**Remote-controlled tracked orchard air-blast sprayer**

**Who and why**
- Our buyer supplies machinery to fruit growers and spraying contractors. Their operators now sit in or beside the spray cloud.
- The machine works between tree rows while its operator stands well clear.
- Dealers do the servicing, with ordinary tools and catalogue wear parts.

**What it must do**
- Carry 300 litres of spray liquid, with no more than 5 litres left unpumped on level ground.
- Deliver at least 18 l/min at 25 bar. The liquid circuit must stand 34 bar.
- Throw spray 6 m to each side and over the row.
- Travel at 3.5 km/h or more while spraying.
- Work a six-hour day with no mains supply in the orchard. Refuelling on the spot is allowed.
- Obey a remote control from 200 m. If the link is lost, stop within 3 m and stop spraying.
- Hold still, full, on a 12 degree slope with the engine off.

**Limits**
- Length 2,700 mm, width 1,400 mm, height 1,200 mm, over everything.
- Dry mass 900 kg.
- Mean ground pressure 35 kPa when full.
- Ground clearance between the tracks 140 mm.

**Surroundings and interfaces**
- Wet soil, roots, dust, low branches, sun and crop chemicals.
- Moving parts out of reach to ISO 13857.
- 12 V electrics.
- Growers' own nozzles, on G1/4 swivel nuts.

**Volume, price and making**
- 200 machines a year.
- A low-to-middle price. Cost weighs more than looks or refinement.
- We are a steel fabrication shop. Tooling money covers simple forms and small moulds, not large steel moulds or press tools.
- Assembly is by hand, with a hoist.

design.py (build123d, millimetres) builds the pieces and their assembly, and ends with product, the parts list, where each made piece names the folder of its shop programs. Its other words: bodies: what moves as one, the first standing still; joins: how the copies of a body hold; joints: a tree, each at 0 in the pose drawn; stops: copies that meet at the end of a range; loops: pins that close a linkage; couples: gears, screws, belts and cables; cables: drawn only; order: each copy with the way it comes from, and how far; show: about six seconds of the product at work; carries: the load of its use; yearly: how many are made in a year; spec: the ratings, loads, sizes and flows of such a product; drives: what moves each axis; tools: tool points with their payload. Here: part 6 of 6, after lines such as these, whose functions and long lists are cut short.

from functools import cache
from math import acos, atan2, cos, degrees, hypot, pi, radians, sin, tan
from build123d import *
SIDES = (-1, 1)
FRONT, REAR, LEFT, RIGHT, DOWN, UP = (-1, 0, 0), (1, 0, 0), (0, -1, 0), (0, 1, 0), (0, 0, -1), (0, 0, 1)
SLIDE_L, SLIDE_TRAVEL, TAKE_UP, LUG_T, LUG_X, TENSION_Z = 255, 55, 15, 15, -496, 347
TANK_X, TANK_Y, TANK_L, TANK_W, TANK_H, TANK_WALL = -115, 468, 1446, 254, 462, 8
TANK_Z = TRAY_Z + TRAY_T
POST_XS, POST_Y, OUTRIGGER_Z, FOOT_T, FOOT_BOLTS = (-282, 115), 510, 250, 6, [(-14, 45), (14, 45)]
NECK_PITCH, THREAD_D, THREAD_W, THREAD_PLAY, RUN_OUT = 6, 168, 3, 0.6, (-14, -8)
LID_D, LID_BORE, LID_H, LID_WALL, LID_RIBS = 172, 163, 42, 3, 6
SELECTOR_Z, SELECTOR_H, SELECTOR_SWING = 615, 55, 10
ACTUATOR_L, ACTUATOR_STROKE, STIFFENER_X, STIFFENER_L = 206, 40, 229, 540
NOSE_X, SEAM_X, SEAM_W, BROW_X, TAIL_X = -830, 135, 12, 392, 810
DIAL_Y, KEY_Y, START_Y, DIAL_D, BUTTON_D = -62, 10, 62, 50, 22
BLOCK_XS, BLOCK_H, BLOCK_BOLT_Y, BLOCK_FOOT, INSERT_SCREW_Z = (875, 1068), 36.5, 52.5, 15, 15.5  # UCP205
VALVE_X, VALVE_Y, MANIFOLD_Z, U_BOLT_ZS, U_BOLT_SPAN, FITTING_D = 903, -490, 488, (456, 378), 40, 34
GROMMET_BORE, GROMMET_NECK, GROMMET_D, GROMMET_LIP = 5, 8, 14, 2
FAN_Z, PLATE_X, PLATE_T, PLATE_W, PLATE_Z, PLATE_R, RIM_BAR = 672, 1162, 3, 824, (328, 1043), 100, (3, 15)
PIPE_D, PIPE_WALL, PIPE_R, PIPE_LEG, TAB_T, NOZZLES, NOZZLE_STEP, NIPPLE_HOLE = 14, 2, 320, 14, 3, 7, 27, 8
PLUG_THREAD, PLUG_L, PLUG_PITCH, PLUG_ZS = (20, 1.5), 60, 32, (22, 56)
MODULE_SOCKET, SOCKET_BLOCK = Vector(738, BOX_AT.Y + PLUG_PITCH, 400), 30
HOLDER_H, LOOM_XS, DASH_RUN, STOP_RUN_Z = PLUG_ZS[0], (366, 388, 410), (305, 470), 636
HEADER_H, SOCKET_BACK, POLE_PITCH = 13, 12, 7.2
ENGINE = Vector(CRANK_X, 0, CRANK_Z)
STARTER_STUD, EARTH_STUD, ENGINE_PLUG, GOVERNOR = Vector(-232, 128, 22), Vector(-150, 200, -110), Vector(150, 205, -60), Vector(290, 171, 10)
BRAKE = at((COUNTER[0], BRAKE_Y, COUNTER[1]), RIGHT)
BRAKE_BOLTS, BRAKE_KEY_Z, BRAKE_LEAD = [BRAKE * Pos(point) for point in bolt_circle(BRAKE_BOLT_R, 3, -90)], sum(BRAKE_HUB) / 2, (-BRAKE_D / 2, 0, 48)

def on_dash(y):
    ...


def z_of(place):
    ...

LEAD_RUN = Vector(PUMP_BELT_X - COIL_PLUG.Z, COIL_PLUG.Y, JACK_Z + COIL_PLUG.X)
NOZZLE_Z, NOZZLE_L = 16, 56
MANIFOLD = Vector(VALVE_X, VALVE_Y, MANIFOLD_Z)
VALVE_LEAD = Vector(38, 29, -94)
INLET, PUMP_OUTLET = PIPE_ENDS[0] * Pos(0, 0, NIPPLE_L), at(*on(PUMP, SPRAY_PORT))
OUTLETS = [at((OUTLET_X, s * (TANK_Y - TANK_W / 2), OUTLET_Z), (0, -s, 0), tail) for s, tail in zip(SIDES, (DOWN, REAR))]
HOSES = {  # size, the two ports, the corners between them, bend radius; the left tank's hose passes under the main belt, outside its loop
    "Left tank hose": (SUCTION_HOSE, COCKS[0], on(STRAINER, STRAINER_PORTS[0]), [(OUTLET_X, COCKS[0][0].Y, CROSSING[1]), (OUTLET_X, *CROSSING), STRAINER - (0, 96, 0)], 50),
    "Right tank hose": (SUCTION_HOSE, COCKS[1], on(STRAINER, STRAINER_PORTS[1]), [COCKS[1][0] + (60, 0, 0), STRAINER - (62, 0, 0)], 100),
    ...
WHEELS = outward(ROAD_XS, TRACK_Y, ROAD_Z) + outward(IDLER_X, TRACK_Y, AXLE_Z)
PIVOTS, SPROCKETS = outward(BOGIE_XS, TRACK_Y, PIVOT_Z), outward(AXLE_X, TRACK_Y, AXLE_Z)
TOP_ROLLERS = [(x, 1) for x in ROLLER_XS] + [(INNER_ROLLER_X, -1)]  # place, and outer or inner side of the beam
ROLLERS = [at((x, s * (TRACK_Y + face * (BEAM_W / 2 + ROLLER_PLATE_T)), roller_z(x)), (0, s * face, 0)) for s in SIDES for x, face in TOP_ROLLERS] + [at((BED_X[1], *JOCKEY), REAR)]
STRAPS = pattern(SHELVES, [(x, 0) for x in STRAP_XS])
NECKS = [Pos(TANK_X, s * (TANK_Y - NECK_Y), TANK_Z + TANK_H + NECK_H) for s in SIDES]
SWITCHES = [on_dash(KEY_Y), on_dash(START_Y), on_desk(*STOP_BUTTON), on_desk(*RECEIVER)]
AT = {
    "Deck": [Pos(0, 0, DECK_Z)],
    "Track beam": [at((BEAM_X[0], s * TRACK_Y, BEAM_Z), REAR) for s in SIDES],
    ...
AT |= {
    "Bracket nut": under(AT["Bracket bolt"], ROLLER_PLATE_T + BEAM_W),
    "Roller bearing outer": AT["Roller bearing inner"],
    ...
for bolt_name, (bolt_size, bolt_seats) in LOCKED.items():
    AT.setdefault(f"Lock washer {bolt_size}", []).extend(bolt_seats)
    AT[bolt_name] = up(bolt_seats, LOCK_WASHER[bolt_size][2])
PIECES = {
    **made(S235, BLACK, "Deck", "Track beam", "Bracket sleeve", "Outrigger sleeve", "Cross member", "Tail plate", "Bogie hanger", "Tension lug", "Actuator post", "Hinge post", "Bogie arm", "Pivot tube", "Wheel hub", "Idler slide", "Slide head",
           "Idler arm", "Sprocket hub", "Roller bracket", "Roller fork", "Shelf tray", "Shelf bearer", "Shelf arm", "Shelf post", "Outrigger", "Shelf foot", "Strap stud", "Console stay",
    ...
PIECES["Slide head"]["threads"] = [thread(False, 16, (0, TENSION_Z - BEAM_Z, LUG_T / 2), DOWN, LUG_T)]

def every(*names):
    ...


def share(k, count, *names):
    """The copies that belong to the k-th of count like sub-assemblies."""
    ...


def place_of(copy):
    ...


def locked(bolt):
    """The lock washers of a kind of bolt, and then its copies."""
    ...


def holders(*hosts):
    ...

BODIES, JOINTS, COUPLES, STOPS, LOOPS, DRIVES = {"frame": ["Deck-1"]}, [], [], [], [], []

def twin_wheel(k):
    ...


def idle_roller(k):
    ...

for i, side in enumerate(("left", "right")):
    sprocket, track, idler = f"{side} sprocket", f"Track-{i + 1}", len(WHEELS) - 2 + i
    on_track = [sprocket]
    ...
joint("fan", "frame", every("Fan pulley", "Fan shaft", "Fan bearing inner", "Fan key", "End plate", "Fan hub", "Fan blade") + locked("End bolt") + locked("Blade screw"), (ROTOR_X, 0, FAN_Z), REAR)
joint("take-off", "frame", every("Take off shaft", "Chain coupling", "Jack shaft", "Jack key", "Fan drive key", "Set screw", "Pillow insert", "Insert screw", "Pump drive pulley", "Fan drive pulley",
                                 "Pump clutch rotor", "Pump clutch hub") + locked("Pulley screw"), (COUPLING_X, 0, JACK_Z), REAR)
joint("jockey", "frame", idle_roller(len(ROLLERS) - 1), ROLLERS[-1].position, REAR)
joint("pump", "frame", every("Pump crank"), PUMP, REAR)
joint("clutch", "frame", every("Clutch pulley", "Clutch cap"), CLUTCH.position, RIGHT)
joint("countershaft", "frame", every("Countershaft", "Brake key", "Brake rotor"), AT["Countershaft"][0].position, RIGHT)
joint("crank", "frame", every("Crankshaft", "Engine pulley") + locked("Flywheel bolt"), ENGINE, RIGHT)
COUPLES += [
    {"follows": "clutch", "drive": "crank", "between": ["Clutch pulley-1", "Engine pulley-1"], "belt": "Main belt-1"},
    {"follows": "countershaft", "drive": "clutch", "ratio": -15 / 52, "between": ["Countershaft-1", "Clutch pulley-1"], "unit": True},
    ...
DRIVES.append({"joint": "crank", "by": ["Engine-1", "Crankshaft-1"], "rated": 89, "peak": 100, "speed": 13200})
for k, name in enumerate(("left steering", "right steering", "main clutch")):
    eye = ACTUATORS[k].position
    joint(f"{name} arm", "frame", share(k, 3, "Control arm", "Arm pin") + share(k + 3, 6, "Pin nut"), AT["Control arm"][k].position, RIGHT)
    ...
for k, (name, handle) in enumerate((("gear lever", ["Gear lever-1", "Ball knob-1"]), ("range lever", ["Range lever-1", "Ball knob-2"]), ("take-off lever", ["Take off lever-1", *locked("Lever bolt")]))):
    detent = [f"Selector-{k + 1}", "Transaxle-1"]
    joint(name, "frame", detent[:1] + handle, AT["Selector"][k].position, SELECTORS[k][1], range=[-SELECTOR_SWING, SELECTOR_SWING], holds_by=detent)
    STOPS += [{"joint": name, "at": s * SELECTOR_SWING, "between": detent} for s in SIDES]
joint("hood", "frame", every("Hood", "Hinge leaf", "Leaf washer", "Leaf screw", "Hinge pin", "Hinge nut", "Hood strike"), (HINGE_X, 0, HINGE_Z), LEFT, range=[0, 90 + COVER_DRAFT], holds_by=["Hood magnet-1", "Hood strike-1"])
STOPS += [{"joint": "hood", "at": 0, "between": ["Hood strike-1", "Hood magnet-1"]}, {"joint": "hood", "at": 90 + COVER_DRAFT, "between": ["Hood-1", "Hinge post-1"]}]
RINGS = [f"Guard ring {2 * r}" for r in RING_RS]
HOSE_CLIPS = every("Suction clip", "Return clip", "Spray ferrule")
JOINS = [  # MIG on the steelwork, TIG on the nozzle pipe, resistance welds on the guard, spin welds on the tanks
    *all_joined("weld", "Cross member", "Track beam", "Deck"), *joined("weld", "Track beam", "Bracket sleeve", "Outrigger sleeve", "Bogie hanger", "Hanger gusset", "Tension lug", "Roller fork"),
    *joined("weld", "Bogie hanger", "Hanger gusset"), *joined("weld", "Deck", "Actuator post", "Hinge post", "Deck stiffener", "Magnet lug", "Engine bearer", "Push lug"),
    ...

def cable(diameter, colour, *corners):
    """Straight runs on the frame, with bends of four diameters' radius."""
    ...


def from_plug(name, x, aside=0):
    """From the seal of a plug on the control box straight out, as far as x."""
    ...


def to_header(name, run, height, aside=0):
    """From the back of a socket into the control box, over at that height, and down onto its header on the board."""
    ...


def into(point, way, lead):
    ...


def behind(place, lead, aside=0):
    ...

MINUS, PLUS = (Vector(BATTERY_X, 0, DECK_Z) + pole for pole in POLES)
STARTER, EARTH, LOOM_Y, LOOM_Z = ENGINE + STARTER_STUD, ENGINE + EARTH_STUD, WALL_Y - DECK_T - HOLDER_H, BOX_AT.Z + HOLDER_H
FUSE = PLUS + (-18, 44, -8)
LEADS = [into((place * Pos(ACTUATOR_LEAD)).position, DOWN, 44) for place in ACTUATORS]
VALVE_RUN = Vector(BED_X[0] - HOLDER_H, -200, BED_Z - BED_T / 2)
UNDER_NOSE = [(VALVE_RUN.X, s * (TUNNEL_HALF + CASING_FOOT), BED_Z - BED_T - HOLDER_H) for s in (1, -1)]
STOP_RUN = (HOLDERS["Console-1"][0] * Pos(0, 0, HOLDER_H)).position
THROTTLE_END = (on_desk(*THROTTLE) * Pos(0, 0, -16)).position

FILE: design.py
CABLES = {
    "starter": cable(8, "red", PLUS + (0, 38, -9), PLUS + (0, 75, -9), *into(STARTER, LEFT, 42)),
    "earth": cable(8, "black", MINUS + (0, 30, -2), MINUS + (0, 30, 38), (MINUS.X, EARTH.Y + 36, MINUS.Z + 38), (MINUS.X, EARTH.Y + 36, EARTH.Z), *into(EARTH, LEFT, 36)),
    "supply plus": cable(4.5, "red", *from_plug("supply", FUSE.X, -2.4), *into(FUSE, LEFT, 100)),
    "supply minus": cable(4.5, "black", *from_plug("supply", -300, 2.4), (EARTH.X, 250, EARTH.Z - 36), *into(EARTH + (0, -6, -4), UP, 32)),
    "engine": cable(7, "black", *from_plug("engine", -60), (-105, 243, 444), *into(ENGINE + ENGINE_PLUG, LEFT, 38)),
    "dash": cable(7.5, "black", *from_plug("dash", -65), (-65, LOOM_Y, DASH_RUN[1]), (DASH_RUN[0], LOOM_Y, DASH_RUN[1]), (DASH_RUN[0], LOOM_Y, 660), (DASH_RUN[0], 130, 800), *behind(SWITCHES[0], 55)),
    "dial": cable(5, "black", *behind(SWITCHES[0], 22, -6.5)[::-1], *behind(on_dash(DIAL_Y), 22)),
    "start": cable(5, "black", *behind(SWITCHES[0], 22, 6.5)[::-1], *behind(SWITCHES[1], 22, -4)),
    "stop": cable(5, "black", *behind(SWITCHES[1], 25, 4)[::-1], *((x, STOP_RUN.Y, STOP_RUN.Z + 2.1) for x in (350, 640)), *behind(SWITCHES[2], 25)),
    "receiver": cable(4, "black", *from_plug("receiver", 380), *((x, STOP_RUN.Y, STOP_RUN.Z - 2.6) for x in (380, 630)), (650, 150, 620), *behind(SWITCHES[3], 40)),
    **{name: cable(8, "black", *from_plug(name, x), (x, y, LOOM_Z), (x, y, lead[0].Z), *lead)
       for name, x, y, lead in zip(("main clutch", "left steering", "right steering"), LOOM_XS, (-55, -20, 60), (LEADS[2], *LEADS[:2]))},
    "brake": cable(6, "black", *from_plug("brake", 360), *into((BRAKE * Pos(BRAKE_LEAD)).position, REAR, 50)),
    "module": cable(6, "black", *from_plug("module", 590), *into(MODULE_SOCKET - (PLUG_L, 0, 0), REAR, 25)),
    "valve": cable(6, "black", MODULE_SOCKET + (SOCKET_BLOCK, 0, 0), (VALVE_RUN.X, MODULE_SOCKET.Y, MODULE_SOCKET.Z), *UNDER_NOSE, VALVE_RUN, (VALVE_RUN.X, -420, VALVE_RUN.Z), (850, -420, 444),
                   (VALVE_X + VALVE_LEAD.X, -420, 444), *into(MANIFOLD + VALVE_LEAD, LEFT, 41)),
    "pump clutch": cable(GROMMET_BORE, "black", *((x, MODULE_SOCKET.Y + 8, LEAD_RUN.Z) for x in (MODULE_SOCKET.X + SOCKET_BLOCK, LEAD_RUN.X)), LEAD_RUN),
    "throttle": cable(5, "black", THROTTLE_END, THROTTLE_END - (3, 0, 32), (500, -160, 680), (235, -160, 680), (235, 215, 590), *into(ENGINE + GOVERNOR, LEFT, 44)),
    # Inside the control box; each flat lead is given by its thickness
    **{f"{name} inside": cable(2.8, "black", *to_header(name, run, height)) for name, run, height in (
        ("engine", 33, 56), ("dash", 12, 56), ("main clutch", 12, 47), ("left steering", 12, 47), ("right steering", 12, 52), ("brake", 106, 56), ("receiver", 48, 72), ("module", 138, 56))},
    **{f"supply {pole} inside": cable(4.5, colour, *to_header("supply", 19, 72, s * POLE_PITCH / 2)) for s, pole, colour in zip(SIDES, ("minus", "plus"), ("black", "red"))},
}


# ---------------------------------------------------------------- order of assembly

def put(names, way=UP, travel=150, **more):
    return [{"put": names, "from": way, "travel": travel, **more}]


def fit(names, travel=40):
    """Copies that go on along their own z axis: one step for each piece and direction."""
    steps = {}
    for copy in names:
        kind = copy.rpartition("-")[0].removesuffix(" inner").removesuffix(" outer")
        steps.setdefault((kind, tuple(round(v, 6) + 0 for v in z_of(place_of(copy)))), []).append(copy)
    return [step for (_, way), group in steps.items() for step in put(group, way, travel)]


def reach_in(names, travel, aside, *beyond):
    """Fasteners that come in from the side: aside(place) gives that move."""
    return [{"put": [copy], "path": [z_of(place_of(copy)) * travel, aside(place_of(copy).position), *beyond]} for copy in names]


def lay(names, how):
    # Endless belts and tracks are laid on slack and then tensioned ("wound"), hoses bent into place ("threaded") and straps ratcheted ("tied")
    return [{"put": [copy], "in_place": how} for copy in names]


def group(name, first, steps):
    return [{"group": name, "steps": [{"put": first}] + steps}]


def hose_steps(name, way=None):
    """A short hose is pushed on straight; a long one is bent into place with its clips strung on it."""
    hose, clips = every(name), HOSE_CLIPS[2 * list(HOSES).index(name):][:2]
    return put(hose, way, 40) + put(clips, way, 100) if way else lay(hose, "threaded") + [{"put": [clip], "along": hose[0]} for clip in clips]


def wheel_steps(k):
    own = lambda *names: share(k, len(WHEELS), *names)
    bearings = fit(own("Wheel bearing inner", "Wheel bearing outer"), 80)
    return fit(own("Wheel axle"), 150) + bearings + fit(twin_wheel(k)[:2], 80) + fit(own("Wheel washer", "Wheel nut"))


def roller_group(k):
    own, way = lambda *names: share(k, len(ROLLERS), *names), z_of(ROLLERS[k])
    bearings = [step for pair in zip(own("Roller bearing inner"), own("Roller bearing outer")) for step in put(list(pair), way, 40)]
    return group(f"roller {k + 1}", idle_roller(k)[:1], bearings + fit(own("Roller bolt"), 80) + put(own("Roller spacer"), -way, 60))


def roller_steps(k, way):
    return put([f"@roller {k + 1}"], way, 120) + fit(share(k, len(ROLLERS), "Roller nut"), 25)


ORDER = [{"put": every("Cross member")}]
for i, s in enumerate(SIDES):
    ORDER += put(share(i, 2, "Track beam"), (0, s, 0)) + fit(share(i, 2, "Bracket sleeve", "Outrigger sleeve"), 60)
ORDER += put(every("Bogie hanger"), DOWN, 60) + put(every("Hanger gusset")) + put(every("Tension lug", "Roller fork")) + put(every("Tail plate"), REAR)
ORDER += put(every("Deck")) + put(every("Deck stiffener", "Engine bearer"), DOWN) + put(every("Actuator post", "Hinge post", "Magnet lug", "Push lug", "Strainer bracket"), UP, 300)
ORDER += fit(every("Roller bracket")) + fit(every("Bracket bolt"), 80) + fit(every("Bracket nut"), 20)
for n in range(len(PIVOTS)):
    hubs = [f"Wheel hub-{2 * n + w}" for w in (1, 2)]
    ORDER += group(f"bogie {n + 1}", share(n, len(PIVOTS), "Bogie arm"), fit(hubs + share(n, len(PIVOTS), "Pivot tube", "Pivot bush"), 80) + wheel_steps(2 * n) + wheel_steps(2 * n + 1))
    ORDER += put([f"@bogie {n + 1}"], DOWN, 100)
ORDER += fit(every("Pivot pin"), 180) + fit(every("Pivot washer", "Pivot nut"))
for i in range(2):
    idler = len(WHEELS) - 2 + i
    ORDER += group(f"idler {i + 1}", share(i, 2, "Idler slide"), put(share(i, 2, "Slide head"), FRONT) + put(share(i, 2, "Idler arm"), FRONT) + fit([f"Wheel hub-{idler + 1}"], 80) + wheel_steps(idler))
    ORDER += put([f"@idler {i + 1}"], FRONT, SLIDE_L) + [step for nut in share(i, 2, "Thrust nut") for step in put([nut], UP, 50)]
ORDER += fit(every("Tension screw"), 210)
for k, (_, face) in enumerate(2 * TOP_ROLLERS):
    ORDER += roller_group(k) + roller_steps(k, z_of(ROLLERS[k]) if face > 0 else UP)
ORDER += group("transaxle", every("Transaxle", "Clutch pulley", "Clutch cap", "Countershaft", "Half shaft", "Take off shaft", "Selector", "Control arm"),
               fit(every("Brake key"), 15) + put(every("Safety brake", "Brake rotor"), RIGHT, 50) + fit(locked("Brake screw"), 82))
ORDER += put(["@transaxle"], UP, 400) + fit(locked("Axle bolt"), 30)
ORDER += fit(every("Sprocket key"), 15)
for i, s in enumerate(SIDES):
    ORDER += group(f"sprocket {i + 1}", share(i, 2, "Sprocket hub"), fit(share(i, 2, "Sprocket disc"))) + put([f"@sprocket {i + 1}"], (0, s, 0))
ORDER += fit(every("Sprocket washer", "Sprocket nut")) + lay(every("Track"), "wound")
ORDER += group("control box", every("Control box"), fit(every("Relay board", "Board screw", "Box socket", "Supply socket", "Box lid", "Box screw"), 90)) + [{"put": ["@control box"], "path": [(0, 0, 20), (55, 0, 0), (0, 0, 300)]}]
ORDER += fit(every("Foot screw"), 20) + fit(every("Push nut", "Push screw"), 85)
ORDER += reach_in(every("Supply plug") + every("Plug")[:-1], 15, lambda p: (0, 0, 400)) + fit(holders("Deck-1"), 20)
ORDER += group("engine", every("Engine", "Crankshaft", "Water float"), fit(every("Engine pulley") + locked("Flywheel bolt"), 100)) + put(["@engine"], UP, 500) + fit(locked("Engine bolt"))
ORDER += put(every("Steam collar", "Heat shield"), UP, 550) + fit(every("Shield screw", "Shield nut"), 20) + lay(every("Main belt"), "wound")
for k, path in ((2, [(0, 0, -21), (25, 0, 0), (0, -30, 0), (0, 0, 400)]), (0, [(0, 0, 200)]), (1, [(0, 0, 200)])):
    ORDER += [{"put": share(k, 3, "Actuator", "Actuator rod"), "path": path}] + fit(share(k, 3, "Post pin", "Arm pin"), 38) + fit(every("Pin nut")[k::3], 12)
ORDER += fit(every("Take off lever", "Gear lever", "Range lever", "Console stay", "Hood magnet") + locked("Lever bolt") + locked("Stay bolt"))
ORDER += put(every("Battery"), UP, 400) + fit(every("Battery clamp", "Clamp bolt", "Clamp nut", "Plus clamp", "Minus clamp"))
for i, s in enumerate(SIDES):
    own = lambda *names: share(i, 2, *names)
    ORDER += group(f"shelf {i + 1}", own("Shelf bearer"), put(own("Shelf arm"), (0, -s, 0)) + put(own("Shelf post"), DOWN) + put(own("Outrigger"), DOWN) + put(own("Shelf foot"), (0, -s, 0), 30) + put(own("Shelf tray")) + fit(own("Strap stud")))
    ORDER += put([f"@shelf {i + 1}"], (0, s, 0), 300)
beside_post = lambda p: Vector(5 * (p.X - min(POST_XS, key=lambda x: abs(x - p.X))), 0, 0)
off_duct = lambda p: Vector(0, p.Y, p.Z - FAN_Z) / 3
ORDER += fit(every("Outrigger bolt"), 150) + reach_in(every("Outrigger nut"), 26, beside_post) + fit(every("Shelf bolt"), 26) + fit(every("Shelf nut"), 17)

ORDER += group("back plate", every("Back plate"), put(every("Plate rim"), UP, 800) + put(every("Upper rod", "Lower rod"), REAR) + fit(locked("Rod bolt") + every("Rod screw"), 22))
ORDER += group("spindle", every("Fan housing"), put(every("Fan shaft"), REAR, 200) + fit(every("Fan bearing inner", "Fan bearing outer"), 90) + fit(every("Fan key"), 15))
ORDER += group("pump clutch", every("Pump clutch rotor", "Pump clutch hub", "Pump clutch coil"), put(every("Pump drive pulley"), REAR, 50) + fit(locked("Pulley screw")))
ORDER += group("jack shaft", every("Jack shaft"), put(["Pillow block-1", "Pillow insert-1"], FRONT) + put(["Jack key-1", "Jack key-2"], UP, 15) + put(every("Chain coupling"), FRONT) + put(["@pump clutch"], REAR, 220)
               + put(["Pillow block-2", "Pillow insert-2"], REAR) + put(every("Fan drive key"), UP, 15) + put(every("Fan drive pulley"), REAR) + put(every("Set screw")[:3] + every("Insert screw"), UP, 20))
ORDER += group("duct", every("Duct"), put(every("Outlet flange"), REAR, 200) + put(every("Inlet flange"), REAR) + put(every("Outlet ring"), FRONT)
               + [step for bar in every("Outlet bar") for step in put([bar], Plane(place_of(bar)).x_dir, 60)])
ORDER += group("nozzle arc", every("Nozzle pipe"), fit(every("Pipe tab", "Nozzle nipple", "End nipple") + every("Union seal")[:-1] + every("Pipe cap"))
               + [step for k, place in enumerate(AT["Nozzle"]) for step in put(share(k, NOZZLES, "Nozzle", "Nozzle nut"), z_of(place), 40)])
ORDER += group("rotor", every("Fan hub"), [step for blade in every("Fan blade") for step in put([blade], Plane(place_of(blade)).x_dir, 60)] + fit(locked("Blade screw"), 50))
ORDER += group("guard", every("Guard spoke"), fit(every("Guard disc", *RINGS)))
ORDER += group("valve", every("Motor valve", "Valve drive"), put(every("Suction tees"), UP, 30) + put(every("Suction elbow"), DOWN, 30))
ORDER += roller_group(len(ROLLERS) - 1)
block_bolts = lambda k: [copy for copy in locked("Block bolt") if round(place_of(copy).position.X) == BLOCK_XS[k]]
ORDER += group("fan module", every("Carrier front"), (
    put(every("Hitch lug"), FRONT) + put(every("Carrier arm"), REAR) + put(every("Carrier cross")) + put(every("Upright"), REAR) + fit(every("Upright sleeve"), 60) + put(every("Bearing bridge"), REAR) + put(every("Pump bed"))
    + put(every("Jockey post", "Guard filler")) + put(every("Valve bracket"), LEFT) + put(every("Bracket eye"), FRONT) + fit(every("Casing stud") + share(1, 2, "Block packer", "Block shim")) + put(["@jack shaft"], UP, 150) + fit(block_bolts(1), 45) + roller_steps(len(ROLLERS) - 1, RIGHT)
    + put(["@back plate"], REAR) + fit(every("Plate screw"), 60) + fit(every("Plate nut"), 20) + put(["@spindle"], REAR) + fit(locked("Housing bolt"), 30)
    + put(every("Deflector"), REAR, 200) + fit(every("Deflector screw", "Deflector nut"), 15)
    + put(every("Fan pulley"), FRONT, 60) + put(["@nozzle arc"], REAR) + put(["@duct"], REAR, 300) + reach_in(locked("Duct nut"), 25, off_duct) + put(["@rotor"], REAR, 200) + fit(every("End plate") + locked("End bolt"), 30)
    + put(["@guard"], REAR) + fit(every("Guard washer", "Guard screw"), 25) + reach_in(every("Guard nut"), 25, off_duct)
    + put(every("Pump crankcase", "Pump crank", "Pump head", "Air chamber", "Regulator", "Regulator knob", "Pressure gauge"), UP, 400)
    # the pump belt goes over the free coupling, under the front block, over the clutch and round the lifted pump's pulley, before pump, block and torque pin are bolted
    + lay(every("Pump belt", "Fan belt"), "wound") + fit(locked("Pump bolt")) + put(["Block packer-1"], FRONT, 60) + put(["Block shim-1"], RIGHT, 150) + fit(block_bolts(0) + every("Torque pin"), 45)
    + hose_steps("Pump hose", LEFT) + put(["@valve"], LEFT, 150) + put(every("U bolt"), REAR, 70) + fit(every("U bolt nut"), 20)))
ORDER += put(["Jack key-3"], UP, 15) + put(["@fan module"], REAR, 300) + put(every("Hitch shim"), DOWN, 200) + fit(every("Hitch bolt"), 44) + fit(every("Hitch nut"), 25) + put(["Set screw-4"], UP, 20) + fit(holders("Pump bed-1"), 20)
ORDER += put(every("Module socket")) + fit(every("Socket screw") + every("Plug")[-1:], 18) + put(every("Strainer"), RIGHT) + fit(locked("Strainer bolt"), 30)

for i, tank in enumerate(("Left tank", "Right tank")):
    ORDER += group(tank, every(tank), fit(every("Tank boss", "Port gasket", "Drain cock", "Tank outlet")[i::2]) + fit(share(i, 2, "Filler basket"), 170)) + put([f"@{tank}"], UP, 100)
    ORDER += group(f"lid {i + 1}", share(i, 2, "Lid"), put(share(i, 2, "Lid seal"), DOWN, 50) + fit(share(i, 2, "Breather"))) + put([f"@lid {i + 1}"], UP, LID_H, lead=NECK_PITCH, at=NECKS[i].position)
ORDER += [{"put": [hook], "path": [Plane(place_of(hook)).x_dir * 6 - (0, 0, 13), z_of(stud) * 12, (0, 0, 500)]} for hook, stud in zip(every("Strap hook"), AT["Strap stud"])]
ORDER += lay(every("Strap"), "tied")
for k, ratchet in enumerate(AT["Ratchet"]):
    ORDER += put(share(k, len(STRAPS), "Ratchet", "Strap tail"), z_of(ratchet), 60)
ORDER += fit(every("Union seal")[-1:]) + put(["Spray tail-1", "Hose nut-2"], REAR, 40) + put(["Inlet elbow-1", "Hose nut-1"], z_of(INLET), 40)
ORDER += [step for name in ("Left tank hose", "Right tank hose", "Suction hose", "Return hose", "Spray hose") for step in hose_steps(name)]
ORDER += [{"put": every("Hose holder"), "along": "Suction hose-1"}] + fit(every("Holder screw", "Holder nut"), 30)
ORDER += group("console", every("Console"), put(every("Seam trim"), FRONT, 60) + fit(every("Dial", "Key switch", "Start button", "Stop button", "Receiver", "Hand throttle", "Console stud", "Desk screw", "Dial nut", "Switch nut", "Throttle nut", "Desk nut") + holders("Console-1"), 55))
ORDER += put(["@console"], UP, 450) + fit(every("Console washer", "Console screw"), 18) + fit(every("Ball knob"))
ORDER += reach_in(every("Console nut")[:2], 12, lambda p: (0, 12 if p.Y > 0 else -12, -100), (0, 0, -300)) + reach_in(every("Stud washer") + every("Console nut")[2:], 15, lambda p: (SEAM_X - 40 - p.X, 0, 0), (0, 0, 500))
ORDER += group("belt guard", every("Belt guard band"), put(every("Belt guard front"), FRONT, 30) + put(every("Clutch guard"), FRONT, 30) + put(every("Lead grommet"), DOWN, 40))
ORDER += [{"put": every("Coupling guard"), "path": [(0, 0, 29), (75, 0, 0), (0, 0, 400)]}] + put(["@belt guard"], UP, 700) + put(every("Belt pan"), DOWN, 100) + fit(every("Casing washer", "Casing nut"), 20)
ORDER += put(every("Hinge leaf")) + fit(every("Hinge pin", "Hinge nut"), 25) + group("hood", every("Hood"), put(every("Hood strike"), DOWN, 60)) + put(["@hood"], UP, 500) + fit(every("Leaf washer", "Leaf screw"), 20)

product = {
    "name": "Tracked orchard air-blast sprayer",
    "yearly": 200,
    "pieces": PIECES, "bodies": BODIES, "joins": JOINS, "joints": JOINTS, "couples": COUPLES, "loops": LOOPS, "stops": STOPS, "drives": DRIVES, "order": ORDER,
    # Rail BAT: battery and alternator, 12 V, 250 A while cranking; cables starter and earth. The supply pair (4 mm2) leaves by the 40 A fuse on the plus pole
    #   for J4: 9 A running, 33 A for the second in which all three actuators move. It is never switched, and feeds the relays' contacts through F2 to F6.
    # Rail KEY: BAT through the 3 A fuse F1 and the key switch, 12 V, 1 A; dash cable (6 x 0.5 mm2) on J3. It feeds the dial and U1.
    # Rail RUN: KEY through the stop button (cables start and stop, 0.5 mm2), 12 V, 0.7 A. It feeds only the relays' coils and the start button; U2 senses it.
    # Rail +5V: regulator U1, 0.1 A, for the controller U2, the actuators' potentiometers and the receiver (three-core cable on J2).
    # Left steering, main clutch, right steering: 8 A each (10 at peak) from the 10 A fuses F2, F3, F4 and the relay pairs K2/K3, K4/K5, K6/K7;
    #   cables of 2 x 1.5 + 3 x 0.25 mm2 on J5, J6, J7, which also bring each position to U2. With both relays dropped an actuator runs out to its end switch.
    # From the 7.5 A fuse F5: safety brake, 4.2 A by K9 (2 x 0.75 mm2 on J10).
    # From the 7.5 A fuse F6: run solenoid, 1 A by K1; motor valve, 0.4 A, and pump clutch, 2.7 A, both by K8 (module cable, 2 x 0.75 mm2 on J8).
    #   The third core of the valve cable (3 x 0.75 mm2) brings K8's plus back through the valve's end switch to a spare pole of the module socket, where
    #   the pump clutch cable (2 x 0.75 mm2) takes it. So the pump turns only while the valve is fully open, and stops before it shuts.
    # So the stop button, the key, a blown F1 or a lost radio link drops every relay: the clutch opens, both track brakes and the safety brake go on,
    #   the pump stops, the valve shuts and the engine stops. With no supply at all, the safety brake still goes on and the engine stops.
    # The start button reaches the starter relay through K10, which U2 pulls only while the main clutch reads open and both tracks braked.
    # The engine cable (4 x 0.75 mm2) on J1 carries run solenoid, starter relay, coolant sender and earth. The throttle is a Bowden cable.
    "cables": list(CABLES.values()),
    "tools": [{"on": tank, "at": (TANK_X, s * TANK_Y, TANK_Z + TANK_H / 2), "payload_kg": 150} for s, tank in zip(SIDES, every("Left tank", "Right tank"))],
    "carries": [{"on": [tray], "newtons": 1500} for tray in every("Shelf tray")],
    "show": [
        {"move": {"main clutch": ACTUATOR_STROKE / 2, "left steering": ACTUATOR_STROKE / 2, "right steering": ACTUATOR_STROKE / 2}, "seconds": 0.6},
        {"move": {"gear lever": -SELECTOR_SWING, "range lever": SELECTOR_SWING, "take-off lever": SELECTOR_SWING}, "seconds": 0.6},
        {"move": {"main clutch": -ACTUATOR_STROKE / 2, "left steering": -ACTUATOR_STROKE / 2, "right steering": -ACTUATOR_STROKE / 2}, "seconds": 0.8},
        {"move": {"crank": -7200}, "seconds": 4.5, "steady": True},
    ],
    "spec": {
        "grams": 730000,
        "size": [2500, 1200, 1000],
        "volts": 12,
        "flows": [{"of": "water", "bar": 0, "in": OUTLETS[0].position, "out": HOSES["Pump hose"][2][0], "bore": 15},
                  {"of": "water", "bar": 25, "in": HOSES["Spray hose"][1][0], "out": (AT["Nozzle"][-1] * Pos(NOZZLE_L - 6, 0, NOZZLE_Z)).position, "bore": 4}],
        "loads": [{"in": "Nozzle pipe-1", "bar": 34}],
    },
}
